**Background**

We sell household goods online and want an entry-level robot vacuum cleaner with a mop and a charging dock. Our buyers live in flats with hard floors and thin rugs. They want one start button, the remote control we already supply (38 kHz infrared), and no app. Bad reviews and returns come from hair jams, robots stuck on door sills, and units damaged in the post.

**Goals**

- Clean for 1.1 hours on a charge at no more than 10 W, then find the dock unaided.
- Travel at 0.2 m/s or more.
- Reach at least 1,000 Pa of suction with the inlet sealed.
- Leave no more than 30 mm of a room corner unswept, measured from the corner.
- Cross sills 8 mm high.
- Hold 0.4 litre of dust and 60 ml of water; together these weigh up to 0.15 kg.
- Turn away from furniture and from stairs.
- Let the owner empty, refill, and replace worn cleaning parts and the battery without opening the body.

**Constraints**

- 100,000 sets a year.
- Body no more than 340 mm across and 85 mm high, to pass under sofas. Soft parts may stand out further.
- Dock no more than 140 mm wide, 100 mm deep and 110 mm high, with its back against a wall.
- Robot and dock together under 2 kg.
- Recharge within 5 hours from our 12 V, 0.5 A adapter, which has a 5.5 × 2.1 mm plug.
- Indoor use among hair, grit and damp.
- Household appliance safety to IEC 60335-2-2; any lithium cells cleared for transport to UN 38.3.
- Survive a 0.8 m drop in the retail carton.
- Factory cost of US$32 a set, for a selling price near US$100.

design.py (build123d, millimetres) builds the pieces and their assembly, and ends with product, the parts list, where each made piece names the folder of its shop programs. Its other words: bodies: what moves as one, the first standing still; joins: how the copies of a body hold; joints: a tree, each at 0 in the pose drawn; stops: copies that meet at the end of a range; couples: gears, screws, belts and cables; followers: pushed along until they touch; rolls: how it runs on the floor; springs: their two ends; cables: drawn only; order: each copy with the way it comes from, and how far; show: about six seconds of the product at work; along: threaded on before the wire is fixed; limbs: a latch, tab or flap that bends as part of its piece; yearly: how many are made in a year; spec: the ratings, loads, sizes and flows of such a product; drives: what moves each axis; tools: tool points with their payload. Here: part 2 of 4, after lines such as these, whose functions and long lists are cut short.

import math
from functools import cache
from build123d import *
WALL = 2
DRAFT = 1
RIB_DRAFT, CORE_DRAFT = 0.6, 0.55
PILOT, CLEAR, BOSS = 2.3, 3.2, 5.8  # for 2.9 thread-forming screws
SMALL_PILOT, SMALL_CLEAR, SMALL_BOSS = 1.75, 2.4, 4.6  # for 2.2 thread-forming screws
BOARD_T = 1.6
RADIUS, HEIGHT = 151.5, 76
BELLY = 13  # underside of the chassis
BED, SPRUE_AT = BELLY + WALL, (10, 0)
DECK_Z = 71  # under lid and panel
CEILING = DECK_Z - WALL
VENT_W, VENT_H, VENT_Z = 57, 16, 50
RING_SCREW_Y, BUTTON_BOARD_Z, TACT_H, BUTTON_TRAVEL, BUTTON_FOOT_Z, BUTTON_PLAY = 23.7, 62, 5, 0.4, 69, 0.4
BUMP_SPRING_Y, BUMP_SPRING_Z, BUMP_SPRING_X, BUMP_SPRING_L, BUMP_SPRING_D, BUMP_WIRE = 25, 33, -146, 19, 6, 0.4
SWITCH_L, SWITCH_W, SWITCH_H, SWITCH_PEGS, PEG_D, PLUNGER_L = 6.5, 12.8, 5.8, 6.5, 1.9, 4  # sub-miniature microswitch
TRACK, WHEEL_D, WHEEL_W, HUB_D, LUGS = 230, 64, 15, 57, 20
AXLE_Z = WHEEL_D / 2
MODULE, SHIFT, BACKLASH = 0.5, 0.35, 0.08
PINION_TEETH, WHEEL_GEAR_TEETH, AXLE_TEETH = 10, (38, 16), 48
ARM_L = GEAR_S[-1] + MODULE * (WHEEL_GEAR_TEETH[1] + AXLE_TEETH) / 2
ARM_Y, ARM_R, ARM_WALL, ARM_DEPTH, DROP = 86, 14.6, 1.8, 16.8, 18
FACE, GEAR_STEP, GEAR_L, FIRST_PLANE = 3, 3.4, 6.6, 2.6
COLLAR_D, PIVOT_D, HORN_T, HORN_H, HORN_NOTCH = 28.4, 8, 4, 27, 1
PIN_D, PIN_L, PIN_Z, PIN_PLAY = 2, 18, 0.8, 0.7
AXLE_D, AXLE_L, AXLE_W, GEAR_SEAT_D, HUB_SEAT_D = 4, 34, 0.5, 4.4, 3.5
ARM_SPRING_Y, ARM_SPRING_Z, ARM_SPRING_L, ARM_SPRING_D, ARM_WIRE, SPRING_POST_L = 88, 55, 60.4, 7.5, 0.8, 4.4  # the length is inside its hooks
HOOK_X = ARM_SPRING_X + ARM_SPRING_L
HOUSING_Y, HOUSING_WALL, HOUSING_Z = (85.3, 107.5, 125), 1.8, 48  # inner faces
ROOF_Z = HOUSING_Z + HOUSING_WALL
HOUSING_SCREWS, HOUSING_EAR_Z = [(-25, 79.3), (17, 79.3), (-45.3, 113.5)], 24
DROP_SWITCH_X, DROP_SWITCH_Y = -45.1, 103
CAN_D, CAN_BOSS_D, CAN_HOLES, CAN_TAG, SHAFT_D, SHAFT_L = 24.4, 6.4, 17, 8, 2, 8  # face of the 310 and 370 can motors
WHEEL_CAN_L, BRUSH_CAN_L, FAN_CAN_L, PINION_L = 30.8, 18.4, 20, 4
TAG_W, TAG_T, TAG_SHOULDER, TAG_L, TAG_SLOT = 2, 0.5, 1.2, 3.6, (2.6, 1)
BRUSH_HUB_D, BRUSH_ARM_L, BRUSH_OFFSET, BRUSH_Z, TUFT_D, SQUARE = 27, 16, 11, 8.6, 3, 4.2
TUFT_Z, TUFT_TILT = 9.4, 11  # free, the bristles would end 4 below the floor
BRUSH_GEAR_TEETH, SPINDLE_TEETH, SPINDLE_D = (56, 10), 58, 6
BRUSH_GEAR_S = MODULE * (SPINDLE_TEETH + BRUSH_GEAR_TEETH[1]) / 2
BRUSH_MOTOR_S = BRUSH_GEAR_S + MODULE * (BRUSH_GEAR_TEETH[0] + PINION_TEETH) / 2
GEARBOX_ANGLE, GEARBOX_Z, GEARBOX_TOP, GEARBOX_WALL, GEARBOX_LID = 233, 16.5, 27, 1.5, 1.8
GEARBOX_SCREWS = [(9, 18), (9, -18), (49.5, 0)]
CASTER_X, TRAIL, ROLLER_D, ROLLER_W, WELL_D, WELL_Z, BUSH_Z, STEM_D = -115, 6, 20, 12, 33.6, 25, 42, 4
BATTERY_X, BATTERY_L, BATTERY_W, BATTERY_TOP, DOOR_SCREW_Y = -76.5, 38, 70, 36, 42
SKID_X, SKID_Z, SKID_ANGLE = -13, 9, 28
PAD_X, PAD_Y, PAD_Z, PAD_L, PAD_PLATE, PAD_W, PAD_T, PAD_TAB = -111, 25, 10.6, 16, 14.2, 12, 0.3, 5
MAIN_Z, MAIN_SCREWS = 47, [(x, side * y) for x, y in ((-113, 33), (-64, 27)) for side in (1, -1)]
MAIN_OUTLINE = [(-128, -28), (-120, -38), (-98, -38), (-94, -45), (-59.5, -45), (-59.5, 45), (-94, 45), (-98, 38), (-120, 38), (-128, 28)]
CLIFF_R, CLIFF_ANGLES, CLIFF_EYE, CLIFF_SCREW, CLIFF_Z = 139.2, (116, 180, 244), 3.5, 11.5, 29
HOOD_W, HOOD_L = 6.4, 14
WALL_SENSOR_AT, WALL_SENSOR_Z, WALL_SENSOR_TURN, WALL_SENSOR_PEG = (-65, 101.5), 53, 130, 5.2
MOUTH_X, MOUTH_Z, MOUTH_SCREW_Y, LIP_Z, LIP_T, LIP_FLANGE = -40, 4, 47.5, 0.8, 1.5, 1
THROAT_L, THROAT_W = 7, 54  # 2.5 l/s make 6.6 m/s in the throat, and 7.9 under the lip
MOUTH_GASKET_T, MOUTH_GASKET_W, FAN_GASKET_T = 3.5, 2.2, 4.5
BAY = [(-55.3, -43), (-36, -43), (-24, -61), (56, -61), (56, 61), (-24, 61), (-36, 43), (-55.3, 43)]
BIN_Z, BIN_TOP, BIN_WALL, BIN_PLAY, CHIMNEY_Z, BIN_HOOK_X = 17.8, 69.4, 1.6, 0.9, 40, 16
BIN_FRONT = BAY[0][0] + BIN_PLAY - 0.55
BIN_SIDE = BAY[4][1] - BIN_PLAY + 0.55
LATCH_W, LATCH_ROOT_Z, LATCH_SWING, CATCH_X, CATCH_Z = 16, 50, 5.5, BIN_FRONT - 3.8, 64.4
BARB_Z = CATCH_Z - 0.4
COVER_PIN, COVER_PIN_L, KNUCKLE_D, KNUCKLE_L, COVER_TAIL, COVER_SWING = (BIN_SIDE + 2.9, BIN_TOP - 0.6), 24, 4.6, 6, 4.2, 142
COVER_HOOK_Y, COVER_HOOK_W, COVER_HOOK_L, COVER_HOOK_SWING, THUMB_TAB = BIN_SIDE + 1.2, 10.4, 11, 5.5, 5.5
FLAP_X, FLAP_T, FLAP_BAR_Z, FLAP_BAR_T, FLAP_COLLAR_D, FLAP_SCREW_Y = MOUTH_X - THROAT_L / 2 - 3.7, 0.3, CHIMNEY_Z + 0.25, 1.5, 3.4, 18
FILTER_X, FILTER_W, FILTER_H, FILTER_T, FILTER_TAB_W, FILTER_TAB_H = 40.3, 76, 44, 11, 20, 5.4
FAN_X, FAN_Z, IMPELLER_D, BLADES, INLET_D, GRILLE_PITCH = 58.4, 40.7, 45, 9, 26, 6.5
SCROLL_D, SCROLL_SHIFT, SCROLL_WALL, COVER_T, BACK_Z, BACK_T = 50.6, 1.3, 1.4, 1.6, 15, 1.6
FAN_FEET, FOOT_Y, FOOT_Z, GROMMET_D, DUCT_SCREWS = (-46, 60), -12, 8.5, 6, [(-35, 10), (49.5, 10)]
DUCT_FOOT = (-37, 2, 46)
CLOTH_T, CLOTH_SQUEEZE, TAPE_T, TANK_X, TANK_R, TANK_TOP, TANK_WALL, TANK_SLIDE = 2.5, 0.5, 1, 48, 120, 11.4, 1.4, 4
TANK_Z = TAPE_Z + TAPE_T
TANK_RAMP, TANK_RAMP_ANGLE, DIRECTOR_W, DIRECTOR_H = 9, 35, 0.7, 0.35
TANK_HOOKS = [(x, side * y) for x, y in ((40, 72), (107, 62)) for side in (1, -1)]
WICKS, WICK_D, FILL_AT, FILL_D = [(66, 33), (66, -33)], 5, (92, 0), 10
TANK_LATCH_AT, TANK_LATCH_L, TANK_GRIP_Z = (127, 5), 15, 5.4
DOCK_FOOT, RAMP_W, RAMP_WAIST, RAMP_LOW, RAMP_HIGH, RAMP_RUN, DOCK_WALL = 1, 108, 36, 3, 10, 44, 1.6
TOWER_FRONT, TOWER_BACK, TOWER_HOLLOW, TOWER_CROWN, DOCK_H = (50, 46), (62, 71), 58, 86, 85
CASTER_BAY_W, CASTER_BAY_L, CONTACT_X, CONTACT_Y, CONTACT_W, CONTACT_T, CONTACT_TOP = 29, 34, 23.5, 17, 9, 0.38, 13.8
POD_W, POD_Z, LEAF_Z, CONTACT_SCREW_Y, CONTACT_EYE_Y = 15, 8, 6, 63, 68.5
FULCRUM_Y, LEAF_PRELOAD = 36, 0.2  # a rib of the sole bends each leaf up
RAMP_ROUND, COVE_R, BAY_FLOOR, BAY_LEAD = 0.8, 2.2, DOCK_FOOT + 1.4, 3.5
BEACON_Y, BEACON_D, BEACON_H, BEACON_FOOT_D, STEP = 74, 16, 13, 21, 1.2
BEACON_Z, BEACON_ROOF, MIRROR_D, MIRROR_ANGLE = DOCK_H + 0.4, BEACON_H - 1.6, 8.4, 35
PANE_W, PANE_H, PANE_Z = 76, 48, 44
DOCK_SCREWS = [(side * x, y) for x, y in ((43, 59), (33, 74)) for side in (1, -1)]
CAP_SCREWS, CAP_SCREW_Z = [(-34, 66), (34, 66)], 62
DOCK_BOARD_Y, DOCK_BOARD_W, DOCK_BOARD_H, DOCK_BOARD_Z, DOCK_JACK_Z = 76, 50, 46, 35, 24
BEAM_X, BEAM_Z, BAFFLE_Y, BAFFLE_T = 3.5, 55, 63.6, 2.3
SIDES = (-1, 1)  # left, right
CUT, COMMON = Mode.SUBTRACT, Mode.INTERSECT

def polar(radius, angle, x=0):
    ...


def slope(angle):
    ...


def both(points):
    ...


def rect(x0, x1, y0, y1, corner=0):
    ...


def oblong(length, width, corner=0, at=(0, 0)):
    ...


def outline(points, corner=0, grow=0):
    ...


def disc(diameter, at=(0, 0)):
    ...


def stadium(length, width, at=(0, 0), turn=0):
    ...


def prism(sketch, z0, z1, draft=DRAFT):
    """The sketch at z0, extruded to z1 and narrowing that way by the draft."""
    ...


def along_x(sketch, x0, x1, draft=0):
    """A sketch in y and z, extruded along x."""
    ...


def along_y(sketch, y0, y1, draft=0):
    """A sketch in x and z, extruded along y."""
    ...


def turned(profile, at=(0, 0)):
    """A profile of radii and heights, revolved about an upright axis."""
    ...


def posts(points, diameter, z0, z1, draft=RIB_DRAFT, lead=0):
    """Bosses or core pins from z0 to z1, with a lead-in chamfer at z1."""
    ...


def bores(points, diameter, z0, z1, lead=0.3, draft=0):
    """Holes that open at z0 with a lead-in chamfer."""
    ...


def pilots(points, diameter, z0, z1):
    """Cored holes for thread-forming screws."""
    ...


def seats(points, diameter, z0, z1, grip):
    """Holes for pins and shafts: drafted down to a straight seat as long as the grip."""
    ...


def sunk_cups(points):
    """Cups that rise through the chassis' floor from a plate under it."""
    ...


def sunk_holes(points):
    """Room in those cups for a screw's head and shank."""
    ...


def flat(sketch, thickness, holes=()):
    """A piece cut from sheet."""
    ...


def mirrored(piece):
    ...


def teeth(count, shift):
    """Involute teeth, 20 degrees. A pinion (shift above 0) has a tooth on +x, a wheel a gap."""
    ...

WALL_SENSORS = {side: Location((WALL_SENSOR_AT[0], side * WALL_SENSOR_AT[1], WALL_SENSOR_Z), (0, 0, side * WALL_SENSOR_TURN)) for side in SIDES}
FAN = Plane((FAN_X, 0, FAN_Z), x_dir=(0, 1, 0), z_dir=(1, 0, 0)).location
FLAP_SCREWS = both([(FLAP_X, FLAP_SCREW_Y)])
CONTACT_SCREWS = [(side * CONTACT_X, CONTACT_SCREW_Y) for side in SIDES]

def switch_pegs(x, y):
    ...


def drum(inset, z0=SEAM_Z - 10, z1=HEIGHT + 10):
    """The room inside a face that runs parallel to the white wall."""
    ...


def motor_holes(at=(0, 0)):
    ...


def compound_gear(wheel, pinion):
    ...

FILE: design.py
def make_axle_gear():
    with BuildPart() as gear:
        extrude(teeth(AXLE_TEETH, -SHIFT), FACE + 0.3)
        add(posts([(0, 0)], 7.8, 0, -6.6) + posts([(0, 0)], 7, FACE + 0.3, FACE + 0.85, 0))
        add([turned([(4, 0), (9.6, 0), (9.4, 1.3), (4.1, 1.3)]), *bores([(0, 0)], GEAR_SEAT_D - 0.08, -6.6, FACE + 0.85, 0.2)], mode=CUT)
    return gear.part


def make_pinion():
    with BuildPart() as pinion:
        extrude(teeth(PINION_TEETH, SHIFT), PINION_L)
        add(posts([(0, 0)], SHAFT_D, 0, PINION_L, 0), mode=CUT)
    return pinion.part


AXLE_R, AXLE_COLLAR, GEAR_SEAT_END, HUB_SEAT_START = AXLE_D / 2, (4.65, 5.7), 15.6, TRACK / 2 - WHEEL_W / 2 - ARM_Y - AXLE_W
AXLE_PROFILE = [
    (0, 0), (AXLE_R - 0.3, 0), (AXLE_R, 0.3), (AXLE_R, AXLE_COLLAR[0]), *((3, z) for z in AXLE_COLLAR), (GEAR_SEAT_D / 2, AXLE_COLLAR[1]), (GEAR_SEAT_D / 2, GEAR_SEAT_END), (AXLE_R, GEAR_SEAT_END + 0.4),
    (AXLE_R, HUB_SEAT_START), (HUB_SEAT_D / 2, HUB_SEAT_START + 0.4), (HUB_SEAT_D / 2, AXLE_L - 0.3), (HUB_SEAT_D / 2 - 0.3, AXLE_L), (0, AXLE_L),
]


def make_axle():
    """It steps down from the gear's knurl to the journal to the wheel's knurl, so that each piece passes freely to its own seat."""
    return turned(AXLE_PROFILE)


def make_wheel_hub():
    r, half = HUB_D / 2, WHEEL_W / 2
    with BuildPart() as hub:
        add(turned([(0, half - 0.5), (4, half - 0.5), (4.1, 0.9), (r - 1.7, 0.9), (r - 1.5, half), (r - 0.15, half), (r, 1), (r + 0.8, 0.9), (r + 0.8, -0.9), (r, -1), (r - 0.15, -half), (r - 1.5, -half), (r - 1.7, -0.9), (4.1, -0.9), (4, -half), (0, -half)]))
        add([Rot(0, 0, 60 * k) * prism(rect(3, r - 1, -0.7, 0.7), 0, side * (half - 2)) for k in range(6) for side in SIDES])
        add(seats([(0, 0)], HUB_SEAT_D - 0.08, -half, AXLE_L - HUB_SEAT_START - half, 9) + bores([(0, 0)], HUB_SEAT_D - 0.1, -half, 1 - half, 0.5), mode=CUT)
    return hub.part


def make_tyre():
    r, half, tread = HUB_D / 2, WHEEL_W / 2, WHEEL_D / 2 - 1.4
    with BuildPart() as tyre:
        add(turned([(r - 0.15, half), (tread - 0.15, half), (tread, 0), (tread - 0.15, -half), (r - 0.15, -half), (r, -1), (r + 0.8, -0.9), (r + 0.8, 0.9), (r, 1)]))
        with BuildSketch(mode=Mode.PRIVATE) as block:
            Circle(WHEEL_D / 2)
            add(rect(tread - 0.9, WHEEL_D, -3, 3), mode=COMMON)
        add([Rot(0, 0, 360 / LUGS * (k + (side > 0) / 2)) * prism(block.sketch, 0, side * half, RIB_DRAFT) for k in range(LUGS) for side in SIDES])
    return tyre.part


def housing_room(grow):
    """The room for the right arm and wheel, or a face so far outside it."""
    inboard, outboard, wheel = HOUSING_Y
    with BuildPart() as room:
        with BuildSketch(Plane.XZ.offset(-100), mode=Mode.PRIVATE) as arch:
            with BuildLine():
                ends = [(side * (WHEEL_D / 2 + 2 + grow), AXLE_Z + 4) for side in SIDES]
                Polyline(ends[0], (-37 - grow, BED), (37 + grow, BED), ends[1])
                ThreePointArc(ends[1], (0, AXLE_Z + WHEEL_D / 2 + 2 + grow), ends[0])
            make_face()
        extrude(arch.sketch, 40, dir=(0, 1, 0))
        add(prism(rect(-45, 45, outboard - 2.4 - grow, wheel + grow), BED, CEILING, RIB_DRAFT), mode=COMMON)
        add(prism(rect(-ARM_L - ARM_R - 1 - grow, 23 + grow, inboard - grow, outboard + grow, 1 + grow), BED, HOUSING_Z + grow, RIB_DRAFT))
    return room.part


def pivot_notches():
    inboard, outboard, _ = HOUSING_Y
    notches = []
    for diameter, y0, y1 in ((COLLAR_D + 0.2, inboard - 3, inboard + 1), (PIVOT_D + 0.2, outboard - 1, outboard + 2)):
        left, right = -ARM_L - diameter / 2, -ARM_L + diameter / 2
        with BuildSketch() as arch:
            with BuildLine():
                Polyline((left, AXLE_Z), (left - 0.2, BED), (right + 0.2, BED), (right, AXLE_Z))
                ThreePointArc((right, AXLE_Z), (-ARM_L, AXLE_Z + diameter / 2), (left, AXLE_Z))
            make_face()
        notches.append(along_y(arch.sketch, y0, y1))
    return notches


def make_right_wheel_housing():
    inboard = HOUSING_Y[0]
    ear, hook = HOUSING_EAR_Z - HOUSING_WALL, HOOK_X
    stop = -ARM_L + HORN_T / 2 / math.cos(math.radians(DROP)) + (ROOF_Z - AXLE_Z) * slope(DROP)
    with BuildPart() as housing:
        add([housing_room(HOUSING_WALL), *posts(HOUSING_SCREWS, BOSS + 3.8, BED, HOUSING_EAR_Z, DRAFT)])
        add([housing_room(0), *posts(HOUSING_SCREWS, BOSS + 0.3, BED, ear), *posts(HOUSING_SCREWS, CLEAR, ear, HOUSING_EAR_Z, 0)], mode=CUT)
        # Notches over the pivot, and the slot whose end limits the drop
        add(pivot_notches(), mode=CUT)
        add(prism(rect(-ARM_L - HORN_T / 2 - 0.6, stop, inboard + 0.4, ARM_Y + ARM_DEPTH + ARM_WALL + 1), HOUSING_Z, ROOF_Z, 0), mode=CUT)
        # Upper stop, hook for the spring over its window, and pegs for the drop switch
        add(prism(oblong(WALL, 6, at=(0, ARM_Y + ARM_DEPTH)), HOUSING_Z, AXLE_Z + ARM_R))
        add(prism(rect(hook - SPRING_POST_L, hook, ARM_SPRING_Y - 1.8, ARM_SPRING_Y + 1.8), ROOF_Z, ARM_SPRING_Z + 3, RIB_DRAFT))
        add(prism(rect(hook - 1, hook + 1.6, ARM_SPRING_Y - 1.6, ARM_SPRING_Y + 1.6), ARM_SPRING_Z + 1.2, ARM_SPRING_Z + 3, 0))
        add(prism(rect(hook, hook + 2, ARM_SPRING_Y - 2, ARM_SPRING_Y + 2), HOUSING_Z, ROOF_Z, 0), mode=CUT)
        add(posts(switch_pegs(DROP_SWITCH_X, DROP_SWITCH_Y), PEG_D, ROOF_Z, ROOF_Z + 5, 0, 0.3))
        # Pad, peg and screw hole for the wall sensor's board
        pad = prism(stadium(WALL_SENSOR_PEG + SMALL_BOSS, SMALL_BOSS, (WALL_SENSOR_PEG / 2, 0)), ROOF_Z - WALL_SENSOR_Z, 0)
        add([WALL_SENSORS[1] * feature for feature in (pad, *posts([(WALL_SENSOR_PEG, 0)], PEG_D, 0, BOARD_T + 0.6, 0, 0.3))])
        add(pilots([WALL_SENSOR_AT], SMALL_PILOT, WALL_SENSOR_Z, HOUSING_Z), mode=CUT)
    return housing.part


def make_left_wheel_housing():
    return mirrored(make_right_wheel_housing())


def coil(diameter, wire, length):
    return turned([(diameter / 2 - wire, 0), (diameter / 2, 0), (diameter / 2, length), (diameter / 2 - wire, length)])


def make_arm_spring():
    return coil(ARM_SPRING_D, ARM_WIRE, ARM_SPRING_L)


def make_bumper_spring():
    return coil(BUMP_SPRING_D, BUMP_WIRE, BUMP_SPRING_L)


# Side brush drives. In the gearbox's frame x runs from the spindle to the motor.

SPINDLE_GEAR_Z = GEARBOX_Z + GEARBOX_WALL + 0.6
BRUSH_GEAR_TOP = SPINDLE_GEAR_Z - 0.2 + GEAR_L
BRUSH_HUB_TOP = BELLY - 1


def gearbox_plan(grow=0):
    with BuildSketch() as plan:
        for s, diameter in ((0, 30.8), (BRUSH_GEAR_S, 29.8), (BRUSH_MOTOR_S, 23.4)):
            add(disc(diameter + 2 * grow, (s, 0)))
        fillet(plan.vertices().filter_by(lambda v: abs(v.Y) > 1), 4 - grow)
    return plan.sketch


def gearbox_lugs():
    return [stadium(9.5, 6, (x - 1.75 * (y == 0), y - math.copysign(1.75, y) * (y != 0)), 90 * (y != 0)) for x, y in GEARBOX_SCREWS]


def make_brush_case():
    floor = GEARBOX_Z + GEARBOX_WALL
    with BuildPart() as case:
        add([prism(gearbox_plan(GEARBOX_WALL), GEARBOX_TOP, GEARBOX_Z), *(prism(lug, GEARBOX_TOP, GEARBOX_TOP - WALL) for lug in gearbox_lugs())])
        add(prism(gearbox_plan(), GEARBOX_TOP, floor), mode=CUT)
        add(posts([(0, 0)], 9.1, SPINDLE_GEAR_Z - 0.15, BELLY + 0.1, lead=0.3) + posts([(BRUSH_GEAR_S, 0)], 4.4, floor, SPINDLE_GEAR_Z - 0.35))
        add(bores([(0, 0)], SPINDLE_D + 0.2, SPINDLE_GEAR_Z - 0.15, BELLY) + posts(GEARBOX_SCREWS, SMALL_CLEAR, GEARBOX_TOP, GEARBOX_TOP - WALL, 0), mode=CUT)
        add(posts([(BRUSH_GEAR_S, 0)], 4.6, GEARBOX_Z, BED + 0.2))
        add(bores([(BRUSH_GEAR_S, 0)], PIN_D + 0.04, SPINDLE_GEAR_Z - 0.35, GEARBOX_Z - 0.3, 0.2), mode=CUT)
    return case.part


def make_brush_cover():
    top, motor = GEARBOX_TOP + GEARBOX_LID, (BRUSH_MOTOR_S, 0)
    with BuildPart() as cover:
        with BuildSketch(Plane.XY.offset(GEARBOX_TOP)):
            add([gearbox_plan(GEARBOX_WALL), *gearbox_lugs()])
        extrude(amount=GEARBOX_LID)
        add(prism(gearbox_plan(-0.15), GEARBOX_TOP, GEARBOX_TOP - 1.2, 0) - [prism(gearbox_plan(-1.15), GEARBOX_TOP, GEARBOX_TOP - 1.2, 0), prism(rect(BRUSH_MOTOR_S - 5, BRUSH_MOTOR_S + 4, -20, 20), 0, top, 0)])
        add(posts([(BRUSH_GEAR_S, 0)], 4.4, GEARBOX_TOP, BRUSH_GEAR_TOP + 0.15) + posts([(0, 0), (BRUSH_GEAR_S, 0)], 6, top, top + 1.4))
        holes = bores([(BRUSH_GEAR_S, 0)], PIN_D + 0.05, BRUSH_GEAR_TOP + 0.15, top - 0.3, 0.2) + bores([(0, 0)], 3.4, GEARBOX_TOP, top + 0.2)
        add(holes + bores([motor], CAN_BOSS_D + 0.1, top, GEARBOX_TOP) + posts(motor_holes(motor), 2.2, top, GEARBOX_TOP, 0) + posts(GEARBOX_SCREWS, SMALL_CLEAR, top, GEARBOX_TOP, 0), mode=CUT)
    return cover.part


def make_brush_gear():
    return compound_gear(*BRUSH_GEAR_TEETH)


def make_brush_spindle():
    top, seat = SPINDLE_GEAR_Z + FACE, BRUSH_Z + 0.4
    with BuildPart() as spindle:
        extrude(Plane.XY.offset(SPINDLE_GEAR_Z) * teeth(SPINDLE_TEETH, -SHIFT), FACE)
        add(posts([(0, 0)], SPINDLE_D + 0.05, SPINDLE_GEAR_Z, BRUSH_HUB_TOP) + posts([(0, 0)], 4.4, top, GEARBOX_TOP - 0.2) + posts([(0, 0)], 3.2, GEARBOX_TOP - 0.2, GEARBOX_TOP + GEARBOX_LID, lead=0.3))
        add(prism(oblong(SQUARE, SQUARE, 0.5), BRUSH_HUB_TOP, seat, RIB_DRAFT))
        add([turned([(3, top), (12, top), (11.8, top - 1.2), (3.2, top - 1.2)]), *pilots([(0, 0)], SMALL_PILOT, seat, top - 1.5)], mode=CUT)
    return spindle.part


TUFT_SEATS = {side: [Rot(0, 0, 120 * k) * Pos(0, side * BRUSH_OFFSET) for k in range(3)] for side in SIDES}


def sloping(section, x0, x1):
    """A section in y and z, run down a tuft's axis from x0 to x1."""
    return (Pos(0, 0, TUFT_Z) * Rot(0, TUFT_TILT, 0) * along_x(section, x0 - 2, x1 + 2)) & prism(rect(x0, x1, -10, 10), 0, BED, 0)


def tuft_root():
    return sloping(disc(TUFT_D), 2, BRUSH_ARM_L + 2)


def make_left_brush_hub():
    r, seat = BRUSH_HUB_D / 2, BRUSH_Z + 0.4
    with BuildPart() as hub:
        add(turned([(0, BRUSH_HUB_TOP), (r - 1.5, BRUSH_HUB_TOP), (r - 0.1, BRUSH_HUB_TOP - 1), (r, BRUSH_Z), (4.3, BRUSH_Z), (4.1, BRUSH_Z - 2.8), (0, BRUSH_Z - 2.8)]))
        add([place * sloping(oblong(TUFT_D + 2, TUFT_D + 2, 1.2), 0.5, BRUSH_ARM_L) for place in TUFT_SEATS[-1]])
        add([place * tuft_root() for place in TUFT_SEATS[-1]], mode=CUT)
        add([prism(oblong(SQUARE + 0.15, SQUARE + 0.15, 0.4), BRUSH_HUB_TOP, seat, RIB_DRAFT), *posts([(0, 0)], SMALL_CLEAR, seat, 0, 0), *posts([(0, 0)], 4.8, BRUSH_Z - 2.8, seat - 1.4, DRAFT)], mode=CUT)
    return hub.part


def make_right_brush_hub():
    return mirrored(make_left_brush_hub())


def make_hair_washer():
    return flat(disc(14), 1, [disc(SPINDLE_D + 0.2)])


# Caster, battery door, pads and cliff hoods


def roller_pin_hole(side):
    return along_y(disc(2.46, (TRAIL, ROLLER_D / 2)), 0, side * 50)


def make_caster_fork():
    top, half = WELL_Z - 2, ROLLER_W / 2 + 0.3
    with BuildPart() as fork:
        add(turned([(0, top - WALL), (WELL_D / 2 - 1, top - WALL), (WELL_D / 2 - 1.05, top), (4, top), (3.9, WELL_Z - 1), (0, WELL_Z - 1)]))
        heel = 3  # the cheeks run ahead as skids, which lift the nose onto an 8 mm sill and lead the roller down to this height
        cheek = outline([(SKID_X, top - 1), (SKID_X + 0.2, SKID_Z), (SKID_X + 0.2 + (SKID_Z - heel) / slope(SKID_ANGLE), heel), (TRAIL + 3, heel), (12.5, top - 1)])
        add([along_y(cheek, side * half, side * (half + 2.4)) & prism(rect(-20, 20, side * half, side * (half + 2.4)), top - 1, heel - 1, RIB_DRAFT) for side in SIDES])
        add([*(roller_pin_hole(side) for side in SIDES), *bores([(0, 0)], STEM_D - 0.08, top - WALL, WELL_Z)], mode=CUT)
    return fork.part


def make_caster_roller():
    r, half = ROLLER_D / 2, ROLLER_W / 2
    with BuildPart() as roller:
        with BuildSketch(Plane.XZ):
            with BuildLine():
                ThreePointArc((r - 1.6, -half), (r, 0), (r - 1.6, half))
                Polyline((r - 1.6, half), (r - 3.1, half), (r - 3.3, 1), (2.9, 1), (2.8, half), (1.33, half), (1.33, -half), (2.8, -half), (2.9, -1), (r - 3.3, -1), (r - 3.1, -half), (r - 1.6, -half))
            make_face()
        revolve(axis=Axis.Z)
    return roller.part


STEM_R, STEM_SEAT, STEM_TIP, STEM_GROOVE, CLIP_D = STEM_D / 2, WELL_Z - 2 - WALL, BUSH_Z + 2.3, (BUSH_Z + 0.3, BUSH_Z + 0.95), 3.2
STEM_PROFILE = [
    (0, STEM_SEAT - 1.2), (2.1, STEM_SEAT - 1.2), (3, STEM_SEAT - 0.3), (3, STEM_SEAT), (STEM_R, STEM_SEAT), (STEM_R, STEM_GROOVE[0]), *((CLIP_D / 2, z) for z in STEM_GROOVE),
    (STEM_R, STEM_GROOVE[1]), (STEM_R, STEM_TIP - 0.3), (STEM_R - 0.3, STEM_TIP), (0, STEM_TIP),
]


def make_caster_stem():
    """Headed below, where a chamfer clears the roller, with a groove for a DIN 6799 3.2 clip."""
    return turned(STEM_PROFILE)


def make_battery_door():
    screws = both([(0, DOOR_SCREW_Y)])
    with BuildPart() as door:
        add(prism(oblong(BATTERY_L + 4.5, 2 * DOOR_SCREW_Y + 12, 5), BELLY, BELLY - WALL, 20))
        add(prism(oblong(BATTERY_L - 0.5, BATTERY_W - 0.5, 2), BELLY, BED) - prism(oblong(BATTERY_L - 3, BATTERY_W - 3, 1), BED, BELLY))
        add([prism(oblong(BATTERY_L - 2, 1.2, at=at), BELLY, BED) for at in both([(0, 20)])])
        add(sunk_cups(screws))
        add(sunk_holes(screws), mode=CUT)
    return door.part


def make_battery_pad():
    return flat(oblong(12, 56, 3), 3)


def strip(path, thickness, radius, width):
    """Bent strip of that width along y, whose middle follows the path in x and z."""
    with BuildPart() as piece:
        with BuildLine(Plane.XZ) as middle:
            FilletPolyline(*path, radius=radius + thickness / 2)
        start, heading = Vector(path[0][0], 0, path[0][1]), Vector(path[1][0] - path[0][0], 0, path[1][1] - path[0][1])
        with BuildSketch(Plane(start, x_dir=(0, 1, 0), z_dir=heading)):
            Rectangle(width, thickness)
        sweep(path=middle.wire())
    return piece.part


def pad(folded):
    """The charging pad, with its two tabs upright or folded over the chassis' floor."""
    x, low, high, r, tab = PAD_L / 2 + PAD_T / 2, -PAD_T / 2, WALL + PAD_T / 2, PAD_T, 3
    bend = (2 - math.pi / 2) * (r + PAD_T / 2)
    leg = [(x, low), (x, high), (x - tab, high)] if folded else [(x, low), (x, high + tab - bend)]
    with BuildPart() as piece:
        add(strip([(-u, z) for u, z in leg[::-1]] + leg, PAD_T, r, PAD_TAB))
        add(prism(oblong(PAD_PLATE, PAD_W, 1), -PAD_T, 0, 0))
    return piece.part


def make_charging_pad():
    return pad(True)


def make_cliff_hood():
    eyes = both([(0, CLIFF_EYE)])
    with BuildPart() as hood:
        add([prism(oblong(HOOD_W, HOOD_L, 1), CLIFF_Z, BED + 1, RIB_DRAFT), prism(rect(-2.6, 2.6, 0, CLIFF_SCREW + 2.8, 1), CLIFF_Z, CLIFF_Z - WALL)])
        add(bores(eyes, 4.1, CLIFF_Z, CLIFF_Z - 3, 0.2, RIB_DRAFT) + posts(eyes, 3.5, BED + 1, CLIFF_Z - 3) + posts([(0, CLIFF_SCREW)], SMALL_CLEAR, CLIFF_Z, BED, 0), mode=CUT)
    return hood.part


# Mouth, bin and filter


def throat(grow=0):
    return oblong(THROAT_L + 2 * grow, THROAT_W + 2 * grow, 2 + grow)


def make_mouth():
    """The frame that clamps the lip's flange to the chassis. Nothing rigid hangs below it."""
    under, screws = BELLY - WALL, both([(0, MOUTH_SCREW_Y)])
    with BuildPart() as mouth:
        add(prism(oblong(24, 2 * MOUTH_SCREW_Y + 12, 4), BELLY, under, 30))
        add(sunk_cups(screws))
        add([prism(throat(LIP_T + 2.7), BELLY, BELLY - LIP_FLANGE, 0), prism(throat(LIP_T + 0.2), BELLY, under, 0), *sunk_holes(screws)], mode=CUT)
    return mouth.part


def make_mouth_lip():
    """A soft nozzle that folds back on a sill. Air comes in under its front and ends; its rear wall skims the floor."""
    flange = BELLY - LIP_FLANGE
    with BuildPart() as lip:
        add([prism(throat(LIP_T + 2.5), flange, BELLY, 0), prism(throat(LIP_T), flange, LIP_Z, RIB_DRAFT), prism(throat(LIP_T), BELLY, BIN_Z - 1.2)])
        add([prism(throat(0.1), LIP_Z, BIN_Z, RIB_DRAFT), prism(rect(-THROAT_L, THROAT_L / 2 - 1.5, -THROAT_W, THROAT_W), LIP_Z, MOUTH_Z)], mode=CUT)
    return lip.part


def make_mouth_gasket():
    return flat(throat(LIP_T + 0.3 + MOUTH_GASKET_W), MOUTH_GASKET_T, [throat(LIP_T + 0.3)])


def bin_plan(inset):
    return outline(BAY, 6, -BIN_PLAY + 0.55 - inset)


def bin_outlet():
    return along_x(disc(INLET_D, (0, FAN_Z)), BAY[4][0] - 3.5, BAY[4][0] + 50)


def latch_width():
    return prism(oblong(20, LATCH_W, at=(BIN_FRONT, 0)), DECK_Z, LATCH_ROOT_Z - 2, RIB_DRAFT)


def bin_latch():
    """A sprung arm ahead of the front wall. Its barb reaches 0.9 under the deck's catch; a thumb presses its top back."""
    root, barb = LATCH_ROOT_Z, BARB_Z
    section = [(-0.8, root - 1.8), (3.35, root - 1.8), (3.5, barb - 3), (4.7, barb - 0.4), (4.7, barb), (3.55, barb), (3.45, DECK_Z), (2.35, DECK_Z), (2.1, root), (0.25, root), (0, BIN_TOP), (-0.8, BIN_TOP)]
    return along_y(outline([(BIN_FRONT - ahead, z) for ahead, z in section]), -LATCH_W, LATCH_W) & latch_width()


def cover_pin_hole(diameter, side):
    return along_x(disc(diameter, COVER_PIN), BIN_HOOK_X, BIN_HOOK_X + side * 100)

def make_bin():
    floor, rear, (pin_y, pin_z) = BIN_Z + BIN_WALL, BAY[4][0] - BIN_PLAY, COVER_PIN
    with BuildPart() as dust_bin:
        add([prism(bin_plan(0), BIN_TOP, BIN_Z, RIB_DRAFT), bin_latch()])
        add(along_y(outline([(rear - 1.4, BIN_Z), (rear + 1, BIN_Z), (rear + 1, BIN_Z + 2.8)]), -RADIUS, RADIUS), mode=CUT)  # lead-in for the fan's gasket
        # Ledge for the cover's hook, and two knuckles for its hinge
        add(prism(oblong(18, 2.6, at=(BIN_HOOK_X, 0.2 - BIN_SIDE)), BIN_TOP, BIN_TOP - COVER_HOOK_L, RIB_DRAFT))
        knuckle = disc(KNUCKLE_D, COVER_PIN) + outline([(BIN_SIDE - 1, BIN_TOP), (pin_y, BIN_TOP), (pin_y, pin_z - 2), (BIN_SIDE - 1, pin_z - 5)])
        for x in (BIN_HOOK_X + side * (1.5 * KNUCKLE_L + 0.25) for side in SIDES):
            add(along_x(knuckle, x - KNUCKLE_L, x + KNUCKLE_L) & prism(oblong(KNUCKLE_L, 20, at=(x, pin_y)), pin_z + KNUCKLE_D, pin_z - 6, RIB_DRAFT))
        add([cover_pin_hole(PIN_D - 0.04, side) for side in SIDES], mode=CUT)
        add([prism(bin_plan(BIN_WALL), BIN_TOP, floor, RIB_DRAFT), bin_outlet()], mode=CUT)
        # The inlet's chimney, bosses whose collars set the flap's squeeze, and guides for the filter
        add(Pos(MOUTH_X, 0) * prism(throat(1.7), floor, CHIMNEY_Z, RIB_DRAFT))
        add(posts(FLAP_SCREWS, SMALL_BOSS + 0.6, floor, CHIMNEY_Z) + posts(FLAP_SCREWS, FLAP_COLLAR_D, CHIMNEY_Z, FLAP_BAR_Z))
        add(pilots(FLAP_SCREWS, SMALL_PILOT, FLAP_BAR_Z, FLAP_BAR_Z - 7), mode=CUT)
        add(Pos(MOUTH_X, 0) * prism(throat(), BIN_Z, CHIMNEY_Z, RIB_DRAFT), mode=CUT)
        for way_out in SIDES:
            y = way_out * (FILTER_W / 2 + 0.2)
            guide = outline([(FILTER_X - 2.1, y - way_out * 2.5), (FILTER_X, y - way_out * 2.5), (FILTER_X, y - way_out * 0.2), (BAY[4][0] - 1.3, y - way_out * 0.2), (BAY[4][0] - 1.3, y + way_out * 2), (FILTER_X - 2.1, y + way_out * 2)])
            add(prism(guide, floor, floor + FILTER_H, 0.55))
    return dust_bin.part


def make_bin_cover():
    top, (pin_y, pin_z) = BIN_TOP + BIN_WALL, COVER_PIN
    wells = [(x, 0) for x in (-8, 16)]
    with BuildPart() as cover:
        add(prism(bin_plan(0), BIN_TOP, top, 0))
        add(prism(bin_plan(BIN_WALL + 0.2), BIN_TOP, BIN_TOP - 2.5, 2) - prism(bin_plan(BIN_WALL + 1.5), BIN_TOP - 2.5, BIN_TOP))
        # Two finger wells with a grip between them, and keepers over the filter
        add([prism(oblong(19, 43, 7, at), BIN_TOP, BIN_TOP - 12, 2) for at in wells])
        add([prism(oblong(16, 40, 5.5, at), top, top - 12, 2) for at in wells], mode=CUT)
        add([prism(oblong(8, 1.4, at=at), BIN_TOP, BIN_Z + BIN_WALL + FILTER_H + 0.2) for at in both([(FILTER_X + FILTER_T / 2, 25)])])
        # Hinge knuckle, whose tail meets the bin's wall when the cover is wide open
        knuckle = disc(KNUCKLE_D, COVER_PIN) + rect(pin_y - KNUCKLE_D / 2, pin_y + KNUCKLE_D / 2, pin_z, top) + rect(BIN_SIDE - 1, pin_y + COVER_TAIL, BIN_TOP, top)
        add(along_x(knuckle, BIN_HOOK_X - KNUCKLE_L, BIN_HOOK_X + KNUCKLE_L))
        add([cover_pin_hole(PIN_D + 0.2, side) for side in SIDES], mode=CUT)
        # Snap hook, moulded through a window. A thumb under its tab bends it out and lifts the cover in one move.
        y, low, half = COVER_HOOK_Y, BIN_TOP - COVER_HOOK_L - 0.1, COVER_HOOK_W / 2
        add(prism(rect(BIN_HOOK_X - half - 2.5, BIN_HOOK_X + half + 2.5, 2 - BIN_SIDE, -y - 1.2), BIN_TOP, top, 0))
        add(prism(rect(BIN_HOOK_X - half, BIN_HOOK_X + half, 0.7 - BIN_SIDE, -y), BIN_TOP, top, 0), mode=CUT)
        hook = [(y, BIN_TOP), (y + 1.2, BIN_TOP), (y + 1.32, low - 0.8), (y + THUMB_TAB, low - 0.8), (y + THUMB_TAB, low - 2.4), (y + 0.2, low - 2.4), (y - 0.9, low - 0.4), (y - 0.9, low), (y - 0.11, low)]
        add(along_x(outline([(-u, z) for u, z in hook]), BIN_HOOK_X - 2 * half, BIN_HOOK_X + 2 * half) & prism(oblong(COVER_HOOK_W + 0.3, 200, at=(BIN_HOOK_X, 0)), BIN_TOP, low - 3, RIB_DRAFT))
    return cover.part


def make_flap():
    return flat(rect(FLAP_X - 3.4, MOUTH_X + THROAT_L / 2 + 1.6, -THROAT_W / 2 - 1.6, THROAT_W / 2 + 1.6, 2), FLAP_T, [disc(FLAP_COLLAR_D, at) for at in FLAP_SCREWS])


def make_flap_bar():
    """It clamps the flap's root along a straight line."""
    return flat(oblong(6.2, THROAT_W, 1, (FLAP_X, 0)), FLAP_BAR_T, [disc(SMALL_CLEAR, at) for at in FLAP_SCREWS])


def make_filter_frame():
    with BuildPart() as frame:
        add(prism(oblong(FILTER_W, FILTER_H, 1), FILTER_T, 0, RIB_DRAFT))
        add([prism(oblong(FILTER_W - 4, FILTER_H - 4, 0.5), FILTER_T, 1.4, RIB_DRAFT), *(prism(oblong(20, FILTER_H - 9, 2, (x, 0)), 0, 1.4, 0) for x in (-22.5, 0, 22.5))], mode=CUT)
        add(along_x(outline([(FILTER_H / 2 + y, z) for y, z in ((-1, 0), (FILTER_TAB_H, 0), (FILTER_TAB_H, 2.4), (FILTER_TAB_H - 1.2, 2.4), (FILTER_TAB_H - 2, 1.6), (-1, 1.6))]), -FILTER_TAB_W / 2, FILTER_TAB_W / 2))  # pull tab
        add(posts([(side * (FILTER_W / 2 - 1.5), FILTER_H / 2 - 3) for side in SIDES], 2.4, 0, -0.8, 30))  # pips on the guides lean its top back onto the gasket
    return frame.part


def make_filter_gasket():
    return flat(oblong(FILTER_W - 0.4, FILTER_H, 1), 3, [oblong(FILTER_W - 4.4, FILTER_H - 4, 0.5)])


# Fan. In its frame z runs rearward along the axis, and y up.


def scroll_plan(grow=0):
    r, centre = SCROLL_D / 2 + grow, (-SCROLL_SHIFT, SCROLL_SHIFT)
    with BuildSketch() as plan:
        add([disc(2 * r, centre), rect(centre[0], 42 + grow, 3 - grow, centre[1] + r)])
        fillet(plan.vertices().filter_by(lambda v: v.X > 40), 4 + grow)
        fillet(plan.vertices().filter_by(lambda v: 15 < v.X < 30 and v.Y < 10), 2.5 - grow)
    return plan.sketch


def duct_plan(grow=0):
    return rect(-29 - grow, 43 + grow, -20 - grow, 25.5 + grow, 5 + grow)


def grommet_holes(y0=FOOT_Y - 1):
    return [along_y(disc(GROMMET_D, (x, FOOT_Z)), y0, FOOT_Y + 3) for x in FAN_FEET]


def make_fan_housing():
    back = BACK_Z + BACK_T
    with BuildPart() as housing:
        with BuildSketch(Plane.XY.offset(BACK_Z)):
            add([scroll_plan(SCROLL_WALL), duct_plan(2.4), rect(FAN_FEET[0] - 6, FAN_FEET[1] + 6, FOOT_Y - 3, 14, 3)])
        extrude(amount=BACK_T)
        add(prism(scroll_plan(SCROLL_WALL), BACK_Z, COVER_T, RIB_DRAFT) - prism(scroll_plan(), COVER_T, BACK_Z, RIB_DRAFT))
        # Feet for the grommets, and bosses for the duct
        add([prism(oblong(12, 1.7, at=(x, FOOT_Y + 0.8)), BACK_Z, FOOT_Z - 5.5, RIB_DRAFT) for x in FAN_FEET])
        add(grommet_holes(), mode=CUT)
        add(posts(DUCT_SCREWS, SMALL_BOSS, BACK_Z, BACK_Z - 4.5))
        add(pilots(DUCT_SCREWS, SMALL_PILOT, back, BACK_Z - 4.5) + bores([(0, 0)], CAN_BOSS_D + 0.1, back, BACK_Z) + posts(motor_holes(), 2.2, back, BACK_Z, 0), mode=CUT)
        add(prism(rect(25, 41, 4.5, 24.5, 3), BACK_Z, back, 0), mode=CUT)
    return housing.part


def make_fan_cover():
    with BuildPart() as cover:
        add(prism(scroll_plan(SCROLL_WALL - 0.15), COVER_T, 0, 0))
        add(prism(scroll_plan(-0.1), COVER_T, COVER_T + 1, 0) - [prism(scroll_plan(-1.1), COVER_T, COVER_T + 1, 0), prism(rect(-8, 26, -30, 8), 0, 5, 0)])  # locates it for welding
        add(bores([(0, 0)], INLET_D, 0, COVER_T, 0.8), mode=CUT)
        add([prism(oblong(1.3, INLET_D + 4, at=(k * GRILLE_PITCH, 0)), COVER_T, 0, 3) for k in (-1, 0, 1)])  # grille, which keeps fingers from the blades when the bin is out
    return cover.part


def make_impeller():
    r, top = IMPELLER_D / 2, BACK_Z - 2.2
    with BuildPart() as impeller:
        add(turned([(0, top), (r, top), (r, top - 1.4), (4.5, top - 1.4), (2.8, top - 3), (2.4, top - 7.5), (0, top - 7.5)]))
        with BuildSketch(mode=Mode.PRIVATE) as blade:
            with BuildLine():
                arc = ThreePointArc(polar(10, 0), polar(15.5, 24), polar(r - 0.7, 42))
            SlotArc(arc, 1.3)
        add([Rot(0, 0, 360 / BLADES * k) * prism(blade.sketch, top - 1.4, COVER_T + 0.7, 0.8) for k in range(BLADES)])
        add(seats([(0, 0)], SHAFT_D - 0.04, top, top - 6.5, 3), mode=CUT)
    return impeller.part


def duct_room(grow):
    start, end = BACK_Z + BACK_T, RADIUS - FAN_X - 2
    with BuildPart() as room:
        with BuildSketch(Plane.XY.offset(start)):
            add(duct_plan(grow))
        with BuildSketch(Plane.XY.offset(end)):
            add(oblong(VENT_W - 4 + 2 * grow, VENT_H + 2 * grow, 5 + grow, (0, VENT_Z - FAN_Z)))
        loft()
        add(FAN.inverse() * drum(WALL + 2.2 - grow), mode=COMMON)
    return room.part


def make_exhaust_duct():
    start, end = BACK_Z + BACK_T, RADIUS - FAN_X
    with BuildPart() as duct:
        add([duct_room(1.5), *(prism(stadium(11, 7, (x - math.copysign(2, x), y)), start, start + WALL) for x, y in DUCT_SCREWS)])
        # Forked wing for the third grommet
        x, y, z = DUCT_FOOT
        add(prism(rect(x - 6.5, x + 8.3, y - 0.3, y + 1.9), start, z + 6, CORE_DRAFT) - along_y(stadium(20, GROMMET_D, (x, z + 10 - GROMMET_D / 2), 90), y - 1, y + 3))
        add([duct_room(0), *posts(DUCT_SCREWS, SMALL_CLEAR, start, start + WALL, 0)], mode=CUT)
        add([prism(oblong(4.5, VENT_H - 3, 1, (6 * k, VENT_Z - FAN_Z)), end - 12, end, 0) for k in (-3.5, -2.5, -1.5, -0.5, 0.5, 1.5, 2.5, 3.5)], mode=CUT)  # grille
        add(prism(rect(40, 48, -6, -2), start, start + 3.6, 0), mode=CUT)  # for the motor's lead
    return duct.part


def make_fan_gasket():
    return flat(disc(42), FAN_GASKET_T, [disc(INLET_D + 2)])


# Mop tank


def tank_plan(grow=0, front=TANK_X):
    with BuildSketch() as plan:
        Circle(TANK_R + grow)
        add(rect(front - grow, RADIUS, -RADIUS, RADIUS), mode=COMMON)
        fillet(plan.vertices().filter_by(lambda v: abs(v.Y) > 1), 8 + min(grow, 2))
    return plan.sketch


def tank_body(inset):
    """The tank's outside, or a face so far inside it. Its front is a ramp, which rides up on edges in the floor."""
    floor, rise = TANK_Z + inset, slope(TANK_RAMP_ANGLE)
    toe = TANK_X + TANK_RAMP + inset * slope(TANK_RAMP_ANGLE / 2)
    ramp = along_y(outline([(toe + 1 / rise, floor - 1), (toe - 20, floor + 20 * rise), (toe - 20, floor - 1)]), -RADIUS, RADIUS)
    return prism(tank_plan(-inset), TANK_TOP, floor, 2) - ramp


def make_tank():
    floor = TANK_Z + TANK_WALL
    with BuildPart() as tank:
        add(tank_body(0))
        add(tank_body(TANK_WALL), mode=CUT)
        # Energy director round the rim, which melts into the lid in the ultrasonic weld
        add(prism(tank_plan((DIRECTOR_W - TANK_WALL) / 2), TANK_TOP, TANK_TOP + DIRECTOR_H, 35) - prism(tank_plan(-(DIRECTOR_W + TANK_WALL) / 2), TANK_TOP, TANK_TOP + DIRECTOR_H, -35))
        add(posts(WICKS, WICK_D + 2.6, floor, floor + 1.6) + [prism(oblong(22, 1.4, at=at), floor, TANK_TOP, RIB_DRAFT) for at in both([(80, 22), (75, 68)])])
        add(posts(WICKS, WICK_D - 0.3, TANK_Z, floor + 1.6) + [prism(oblong(WICK_D + 4, 2, at=at), floor + 1.6, floor) for at in WICKS], mode=CUT)  # slotted, so that the tank runs dry
    return tank.part


def make_tank_lid():
    top, (lx, ly) = BELLY - 0.1, TANK_LATCH_AT
    with BuildPart() as lid:
        add(prism(tank_plan(12, TANK_X + 2), TANK_TOP, top, 0))
        add(prism(tank_plan(-TANK_WALL - 0.1), TANK_TOP, TANK_TOP - 1.2, 3) - prism(tank_plan(-TANK_WALL - 1.2), TANK_TOP - 1.2, TANK_TOP, 0))  # locates it for welding
        # Filler, sunk for the plug and its tab
        well = (FILL_AT[0] + 5, FILL_AT[1])
        add(prism(stadium(FILL_D + 19, FILL_D + 9, well), TANK_TOP, TANK_TOP - 1.4, 5))
        add([prism(stadium(FILL_D + 16.4, FILL_D + 6.4, well), top, TANK_TOP), *posts([FILL_AT], FILL_D, TANK_TOP, TANK_TOP - 1.4, 0)], mode=CUT)
        # Hooks over their windows. They point aft, so that the cloth's drag and every knock drive their stems against the chassis.
        for x, y in TANK_HOOKS:
            add(prism(rect(x + 0.9, x + 4.5, y - 5.3, y + 5.3), TANK_TOP, top, 0), mode=CUT)
            add([prism(rect(x - 1, x + 0.9, y - 5, y + 5), top, BED + 1.7), prism(rect(x, x + 4, y - 4.8, y + 4.8), BED + 0.1, BED + 1.7, 0)])
        # The sprung latch holds it when the robot backs; 3 N down on the lip of its blade frees it
        add(prism(rect(lx - 4.5, lx + 8, ly - TANK_LATCH_L, ly + 5), TANK_TOP, top, 0) - prism(rect(lx - 3, lx + 3, ly - TANK_LATCH_L - 1, ly + 3.5), TANK_TOP, top, 0), mode=CUT)
        add(along_y(outline([(lx + 1.4, top), (lx - 1.4, top), (lx - 1.4, top + 0.9), (lx - 0.4, top + 0.9)]), ly - 2.5, ly + 2.5))
        blade = outline([(lx + 1.5, TANK_TOP), (lx + 3, TANK_TOP), (lx + 3.08, TANK_GRIP_Z + 1.4), (lx + 6.5, TANK_GRIP_Z + 1.4), (lx + 6.5, TANK_GRIP_Z), (lx + 1.6, TANK_GRIP_Z)])
        add(along_y(blade, ly - 10, ly + 10) & prism(rect(lx - 5, lx + 10, ly - 5.5, ly + 3.5), TANK_TOP, TANK_GRIP_Z))
    return lid.part


def make_tank_plug():
    r, top = FILL_D / 2, BELLY - 0.2
    with BuildPart() as plug:
        add(turned([(0, top), (r + 3, top), (r + 3, TANK_TOP), (r + 0.2, TANK_TOP), (r + 0.2, TANK_TOP - 1.4), (r + 0.5, TANK_TOP - 1.9), (r - 0.4, TANK_TOP - 3.2), (r - 1.6, TANK_TOP - 3.2), (r - 1.7, TANK_TOP), (0, TANK_TOP)]))
        add(prism(rect(r, r + 8, -3, 3, 2), TANK_TOP, top, 0))  # pull tab
        add(posts([(0, 0)], 1, top, TANK_TOP, 0), mode=CUT)  # lets air in as the wicks draw water
    return plug.part


def make_wick():
    return flat(disc(WICK_D), 5)


def make_cloth():
    return flat(tank_plan(3, TANK_X + TANK_RAMP + 3), CLOTH_T)


# Boards


def make_main_board():
    return flat(outline(MAIN_OUTLINE, 1.5), BOARD_T, [disc(SMALL_CLEAR, at) for at in MAIN_SCREWS])


def make_button_board():
    return flat(oblong(24, 2 * RING_SCREW_Y + 8, 3), BOARD_T, [disc(SMALL_CLEAR, at) for at in both([(0, RING_SCREW_Y)])])


def make_cliff_board():
    return flat(rect(-8.4, 3.2, -8, CLIFF_SCREW + 3.3, 1.5), BOARD_T, [disc(SMALL_CLEAR, (0, CLIFF_SCREW))])


def make_wall_board():
    return flat(outline([(-4, -4), (4, -10.5), (22, -10.5), (22, 10.5), (4, 10.5), (-4, 4)], 1.5), BOARD_T, [disc(SMALL_CLEAR), disc(PEG_D + 0.2, (WALL_SENSOR_PEG, 0))])


def make_encoder_board():
    return flat(rect(-10, 10, -11, 20, 3), BOARD_T, [disc(4), *(stadium(*TAG_SLOT, at) for at in both([(0, CAN_TAG)]))])


def make_dock_board():
    return flat(oblong(DOCK_BOARD_W, DOCK_BOARD_H, 1), BOARD_T)


# Dock


def tower_plan(grow=0):
    (fx, fy), (bx, by) = TOWER_FRONT, TOWER_BACK
    with BuildSketch() as plan:
        with BuildLine():
            ThreePointArc((-fx, fy), (0, TOWER_HOLLOW), (fx, fy))
            Line((fx, fy), (bx, by))
            ThreePointArc((bx, by), (0, TOWER_CROWN), (-bx, by))
            Line((-bx, by), (-fx, fy))
        make_face()
        fillet(plan.vertices(), 8)
        if grow:
            offset(amount=grow)
    return plan.sketch


def ramp_plan(grow=0):
    half, (bx, by) = RAMP_W / 2, TOWER_BACK
    with BuildSketch() as plan:
        with BuildLine():
            Polyline((-bx - 0.5, by), (-half, RAMP_WAIST), (-half, 0), (half, 0), (half, RAMP_WAIST), (bx + 0.5, by))
            ThreePointArc((bx + 0.5, by), (0, TOWER_CROWN + 0.3), (-bx - 0.5, by))
        make_face()
        for row, radius in ((0, 13), (RAMP_WAIST, 30), (by, 8)):
            fillet(plan.vertices().filter_by(lambda v: abs(v.Y - row) < 0.01), radius)
        if grow:
            offset(amount=grow)
    return plan.sketch


def ramp_body(inset):
    """The ramp's outside, or a face so far inside it, with the caster's bay and the two pods. The outside's edges are rounded."""
    bay = prism(stadium(2 * (CASTER_BAY_L + inset + 1), CASTER_BAY_W + 2 * (inset + 1), turn=90), RAMP_HIGH, BAY_FLOOR - inset, 8)
    pod = prism(stadium(42 - 2 * inset, POD_W - 2 * inset, (0, CONTACT_Y + 11.5), 90), DOCK_FOOT, POD_Z - inset, 6)
    with BuildPart() as ramp:
        add(prism(ramp_plan(-inset), DOCK_FOOT, RAMP_HIGH + 1, 2))
        add(along_x(outline([(0, RAMP_LOW - inset), (RAMP_RUN, RAMP_HIGH - inset), (110, RAMP_HIGH - inset), (110, 20), (0, 20)]), -80, 80), mode=CUT)
        if not inset:
            tops = ramp.faces().filter_by(lambda f: f.normal_at().Z > 0.9)
            fillet([edge for top in tops for edge in top.edges() if edge.length < RAMP_W - 5 or edge.center().Y > TOWER_BACK[1]], RAMP_ROUND)
            bay, pod = (body.fillet(1, body.edges().group_by(Axis.Z)[end]) for body, end in ((bay, 0), (pod, -1)))
        add([Pos(side * CONTACT_X, 0) * pod for side in SIDES])
        add(bay, mode=CUT)
    return ramp.part


def cove():
    """The blend from the ramp up to the tower's foot, which fades out along the sides."""
    foot = 0.1 - (DOCK_H - 1 - RAMP_HIGH) * slope(RIB_DRAFT)
    with BuildPart() as blend:
        add([prism(rect(-80, 80, 30, 100), RAMP_HIGH - 1, RAMP_HIGH, 0), prism(tower_plan(foot + 0.5), RAMP_HIGH, RAMP_HIGH + 2 * COVE_R, 0)])
        fillet(blend.edges().filter_by_position(Axis.Z, RAMP_HIGH - 0.01, RAMP_HIGH + 0.01).filter_by(lambda e: abs(e.center().X) < 70 and 35 < e.center().Y < 95), COVE_R)
        add(along_x(outline([(30, RAMP_HIGH), (TOWER_BACK[1] - 4, RAMP_HIGH), (TOWER_HOLLOW + 1, RAMP_HIGH + COVE_R - 0.4), (30, RAMP_HIGH + COVE_R - 0.4)]), -80, 80), mode=COMMON)
        add(prism(ramp_plan(-RAMP_ROUND - 0.4), RAMP_HIGH, RAMP_HIGH + COVE_R, 0), mode=COMMON)
        add(prism(tower_plan(foot), RAMP_HIGH, RAMP_HIGH + COVE_R, 0), mode=CUT)
    return blend.part


def contact_windows():
    """Cut right through, so that the contacts can sink."""
    return [prism(oblong(CONTACT_W + 1, 10.6, at=(side * CONTACT_X, CONTACT_Y)), POD_Z, DOCK_FOOT, RIB_DRAFT) for side in SIDES]


def make_dock_base():
    with BuildPart() as base:
        add([ramp_body(0), cove()])
        add(along_x(outline([(-1, DOCK_FOOT + 0.4), (BAY_LEAD, BAY_FLOOR), (-1, BAY_FLOOR)]), 1.2 - CASTER_BAY_W / 2, CASTER_BAY_W / 2 - 1.2), mode=CUT)  # bevel at the bay's mouth
        add(ramp_body(DOCK_WALL) & prism(rect(-80, 80, 7.5, 110), 0, RAMP_HIGH, 0), mode=CUT)
        add(contact_windows(), mode=CUT)
        # Sleeves, and openings under the tower
        add(posts(DOCK_SCREWS, 8, RAMP_HIGH - DOCK_WALL, DOCK_FOOT + 3.6, DRAFT))
        add(posts(DOCK_SCREWS, SMALL_BOSS + 0.5, RAMP_HIGH, DOCK_FOOT) + [prism(oblong(2 * CONTACT_X + 10, 10, 2, (0, CONTACT_SCREW_Y + 2)), RAMP_HIGH, RAMP_HIGH - DOCK_WALL, 0)], mode=CUT)
    return base.part


def make_dock_sole():
    top = DOCK_FOOT + 1.4
    with BuildPart() as sole:
        with BuildSketch(Plane.XY.offset(DOCK_FOOT)):
            add(ramp_plan(-DOCK_WALL - 0.25))
            add(rect(-80, 80, 0, 8), mode=CUT)
            add(stadium(2 * (CASTER_BAY_L + 2.1), CASTER_BAY_W + 4.2, turn=90), mode=CUT)
        extrude(amount=top - DOCK_FOOT)
        add(posts(DOCK_SCREWS, 7.6, top, DOCK_FOOT + 3.6, DRAFT) + [prism(oblong(CONTACT_W, 1.4, at=(side * CONTACT_X, FULCRUM_Y)), top, LEAF_Z - CONTACT_T + LEAF_PRELOAD) for side in SIDES])
        add(posts(DOCK_SCREWS, 4.8, DOCK_FOOT, DOCK_FOOT + 2.2, DRAFT) + posts(DOCK_SCREWS, SMALL_CLEAR, DOCK_FOOT, RAMP_HIGH, 0), mode=CUT)
    return sole.part


def tower_body(inset, z1=DOCK_H - 1):
    return prism(tower_plan(-inset), z1, RAMP_HIGH + inset, RIB_DRAFT)


def pane_opening(grow=0, y0=TOWER_FRONT[1] - 40):
    return along_y(oblong(PANE_W + 2 * grow, PANE_H + 2 * grow, 5 + grow, (0, PANE_Z)), y0, TOWER_HOLLOW + 5)


def jack_seat(inset=0):
    """The middle of the tower's left side, with z pointing out. The plug leaves the back free to stand against a wall"""
    (fx, fy), (bx, by) = TOWER_FRONT, TOWER_BACK
    side = Plane((-(fx + bx) / 2, (fy + by) / 2, DOCK_JACK_Z), x_dir=(0, 0, 1), z_dir=(fy - by, fx - bx, 0))
    return side.offset(-inset - (DOCK_H - 1 - DOCK_JACK_Z) * slope(RIB_DRAFT)).location


def jack_opening():
    x, y, z = jack_seat(DOCK_WALL / 2).position
    return along_x(disc(8.3, (y, z)), x + 4, x - 50)


def cap_wells(grow=0):
    return posts(CAP_SCREWS, 7 + 2 * grow, RAMP_HIGH, CAP_SCREW_Z - DOCK_WALL + grow)


def make_dock_tower():
    floor = RAMP_HIGH + DOCK_WALL
    with BuildPart() as tower:
        add(tower_body(0))
        add([tower_body(DOCK_WALL), pane_opening(), jack_opening()], mode=CUT)
        # Bosses, wells for the cap's screws, slotted posts for the board, and holes for the contacts' leads
        add(posts(DOCK_SCREWS, SMALL_BOSS, RAMP_HIGH, DOCK_FOOT + 3.7) + posts(CONTACT_SCREWS, SMALL_BOSS + 0.6, RAMP_HIGH, LEAF_Z))
        add(posts(CONTACT_SCREWS, SMALL_BOSS, floor, floor + 2.4) + cap_wells(DOCK_WALL))
        add(cap_wells() + posts(CAP_SCREWS, SMALL_CLEAR, CAP_SCREW_Z, CAP_SCREW_Z - DOCK_WALL, 0), mode=CUT)
        add([prism(oblong(4, 5.4, at=(side * (DOCK_BOARD_W / 2 + 0.1), DOCK_BOARD_Y + BOARD_T / 2)), floor, DOCK_BOARD_Z + 14, RIB_DRAFT) for side in SIDES])
        add(prism(oblong(DOCK_BOARD_W + 0.7, BOARD_T + 0.6, at=(0, DOCK_BOARD_Y + BOARD_T / 2)), DOCK_BOARD_Z + 14, DOCK_BOARD_Z, RIB_DRAFT), mode=CUT)
        # Baffle between the homing emitters. Its cross bar ends each beam 3.5 degrees past the centre line
        web, bar = rect(-BAFFLE_T / 2, BAFFLE_T / 2, BAFFLE_Y, DOCK_BOARD_Y), rect(-BEAM_X - 1.4, BEAM_X + 1.4, BAFFLE_Y, BAFFLE_Y + BAFFLE_T)
        add([prism(plan, floor, BEAM_Z + 8, CORE_DRAFT) for plan in (web, bar)])
        add(pilots(DOCK_SCREWS, SMALL_PILOT, DOCK_FOOT + 3.7, RAMP_HIGH + 0.4) + pilots(CONTACT_SCREWS, SMALL_PILOT, LEAF_Z, floor + 1.2), mode=CUT)
        add(posts([(side * CONTACT_X, CONTACT_EYE_Y) for side in SIDES], 3, RAMP_HIGH, floor, 0), mode=CUT)
    return tower.part


def make_dock_window():
    with BuildPart() as window:
        add((tower_body(0.1) - tower_body(DOCK_WALL + 0.05)) & pane_opening(-0.15))
        add((tower_body(DOCK_WALL + 0.05) - tower_body(DOCK_WALL + 1.25)) & pane_opening(1.5))  # flange
    return window.part


def beacon_step(grow=0):
    """The sunk field round the beacon, which flares out to the back edge."""
    with BuildSketch() as field:
        add(outline([(-40, 110), (-40, TOWER_CROWN - 4), (-16, TOWER_CROWN - 1), (-11, BEACON_Y - 12.5), (11, BEACON_Y - 12.5), (16, TOWER_CROWN - 1), (40, TOWER_CROWN - 4), (40, 110)]))
        fillet(field.vertices().filter_by(lambda v: abs(v.X) < 12), 12.5)
        fillet(field.vertices().filter_by(lambda v: abs(abs(v.X) - 16) < 0.01), 9)
        if grow:
            offset(amount=grow)
    return field.sketch


def make_dock_cap():
    under = DOCK_H - 1
    with BuildPart() as cap:
        add(prism(tower_plan(), under, under + STEP + 1.4))
        fillet(cap.edges().group_by(Axis.Z)[-1], 0.8)
        add(prism(beacon_step(), under + 1.4, DOCK_H + 3, 0), mode=CUT)
        # Cored underside, locating lip, keepers over the board and screw bosses
        add(prism(tower_plan(-DOCK_WALL - 1.6), under, under + STEP) - prism(beacon_step(1.4), under, DOCK_H + 3, 0), mode=CUT)
        add(prism(tower_plan(-DOCK_WALL - 0.15), under, under - 2) - prism(tower_plan(-DOCK_WALL - 1.4), under - 2, under))
        add([prism(oblong(1.4, 6, at=(side * 18, DOCK_BOARD_Y + BOARD_T / 2)), under + STEP, DOCK_BOARD_Z + DOCK_BOARD_H + 0.1) for side in SIDES])
        add(posts(CAP_SCREWS, SMALL_BOSS + 0.4, under + STEP, CAP_SCREW_Z))
        add(posts([(0, BEACON_Y)], 12.2, under, DOCK_H + 3, 0) + pilots(CAP_SCREWS, SMALL_PILOT, CAP_SCREW_Z, CAP_SCREW_Z + 7), mode=CUT)
    return cap.part


def make_beacon():
    r, foot = BEACON_D / 2, BEACON_FOOT_D / 2
    with BuildPart() as beacon:
        add(turned([(4.6, -1.4), (6, -1.4), (6.05, 0), (foot, 0), (foot - 0.1, 3.4), (r + 0.1, 3.4), (r - 0.1, BEACON_H), (0, BEACON_H), (0, BEACON_ROOF), (MIRROR_D / 2 + 0.1, BEACON_ROOF)]))
        fillet(beacon.edges().filter_by(GeomType.CIRCLE).filter_by(lambda e: e.radius > foot - 0.2 and e.center().Z > 1), 1.8)
        chamfer(beacon.edges().group_by(Axis.Z)[-1], 0.5)
    return beacon.part


def make_beacon_mirror():
    """A chromed cone under the beacon's roof, which turns the upright beam into a ring that falls to the robot's receivers"""
    r, tip, rim = MIRROR_D / 2, 0.2, 0.6
    depth = rim + (r - tip) * slope(MIRROR_ANGLE)
    return turned([(0, -depth), (tip, -depth), (r, -rim), (r, 0), (r - 1.4, 0), (0.6, 2 - depth), (0, 2 - depth)])


CONTACT_PATH = [(CONTACT_SCREW_Y + 8, LEAF_Z - CONTACT_T / 2), (CONTACT_Y + 4.3, LEAF_Z - CONTACT_T / 2), (CONTACT_Y + 4.3, CONTACT_TOP - CONTACT_T / 2), (CONTACT_Y - 4.3, CONTACT_TOP - CONTACT_T / 2), (CONTACT_Y - 4.3, LEAF_Z + 0.5)]
CONTACT_BEND = 2
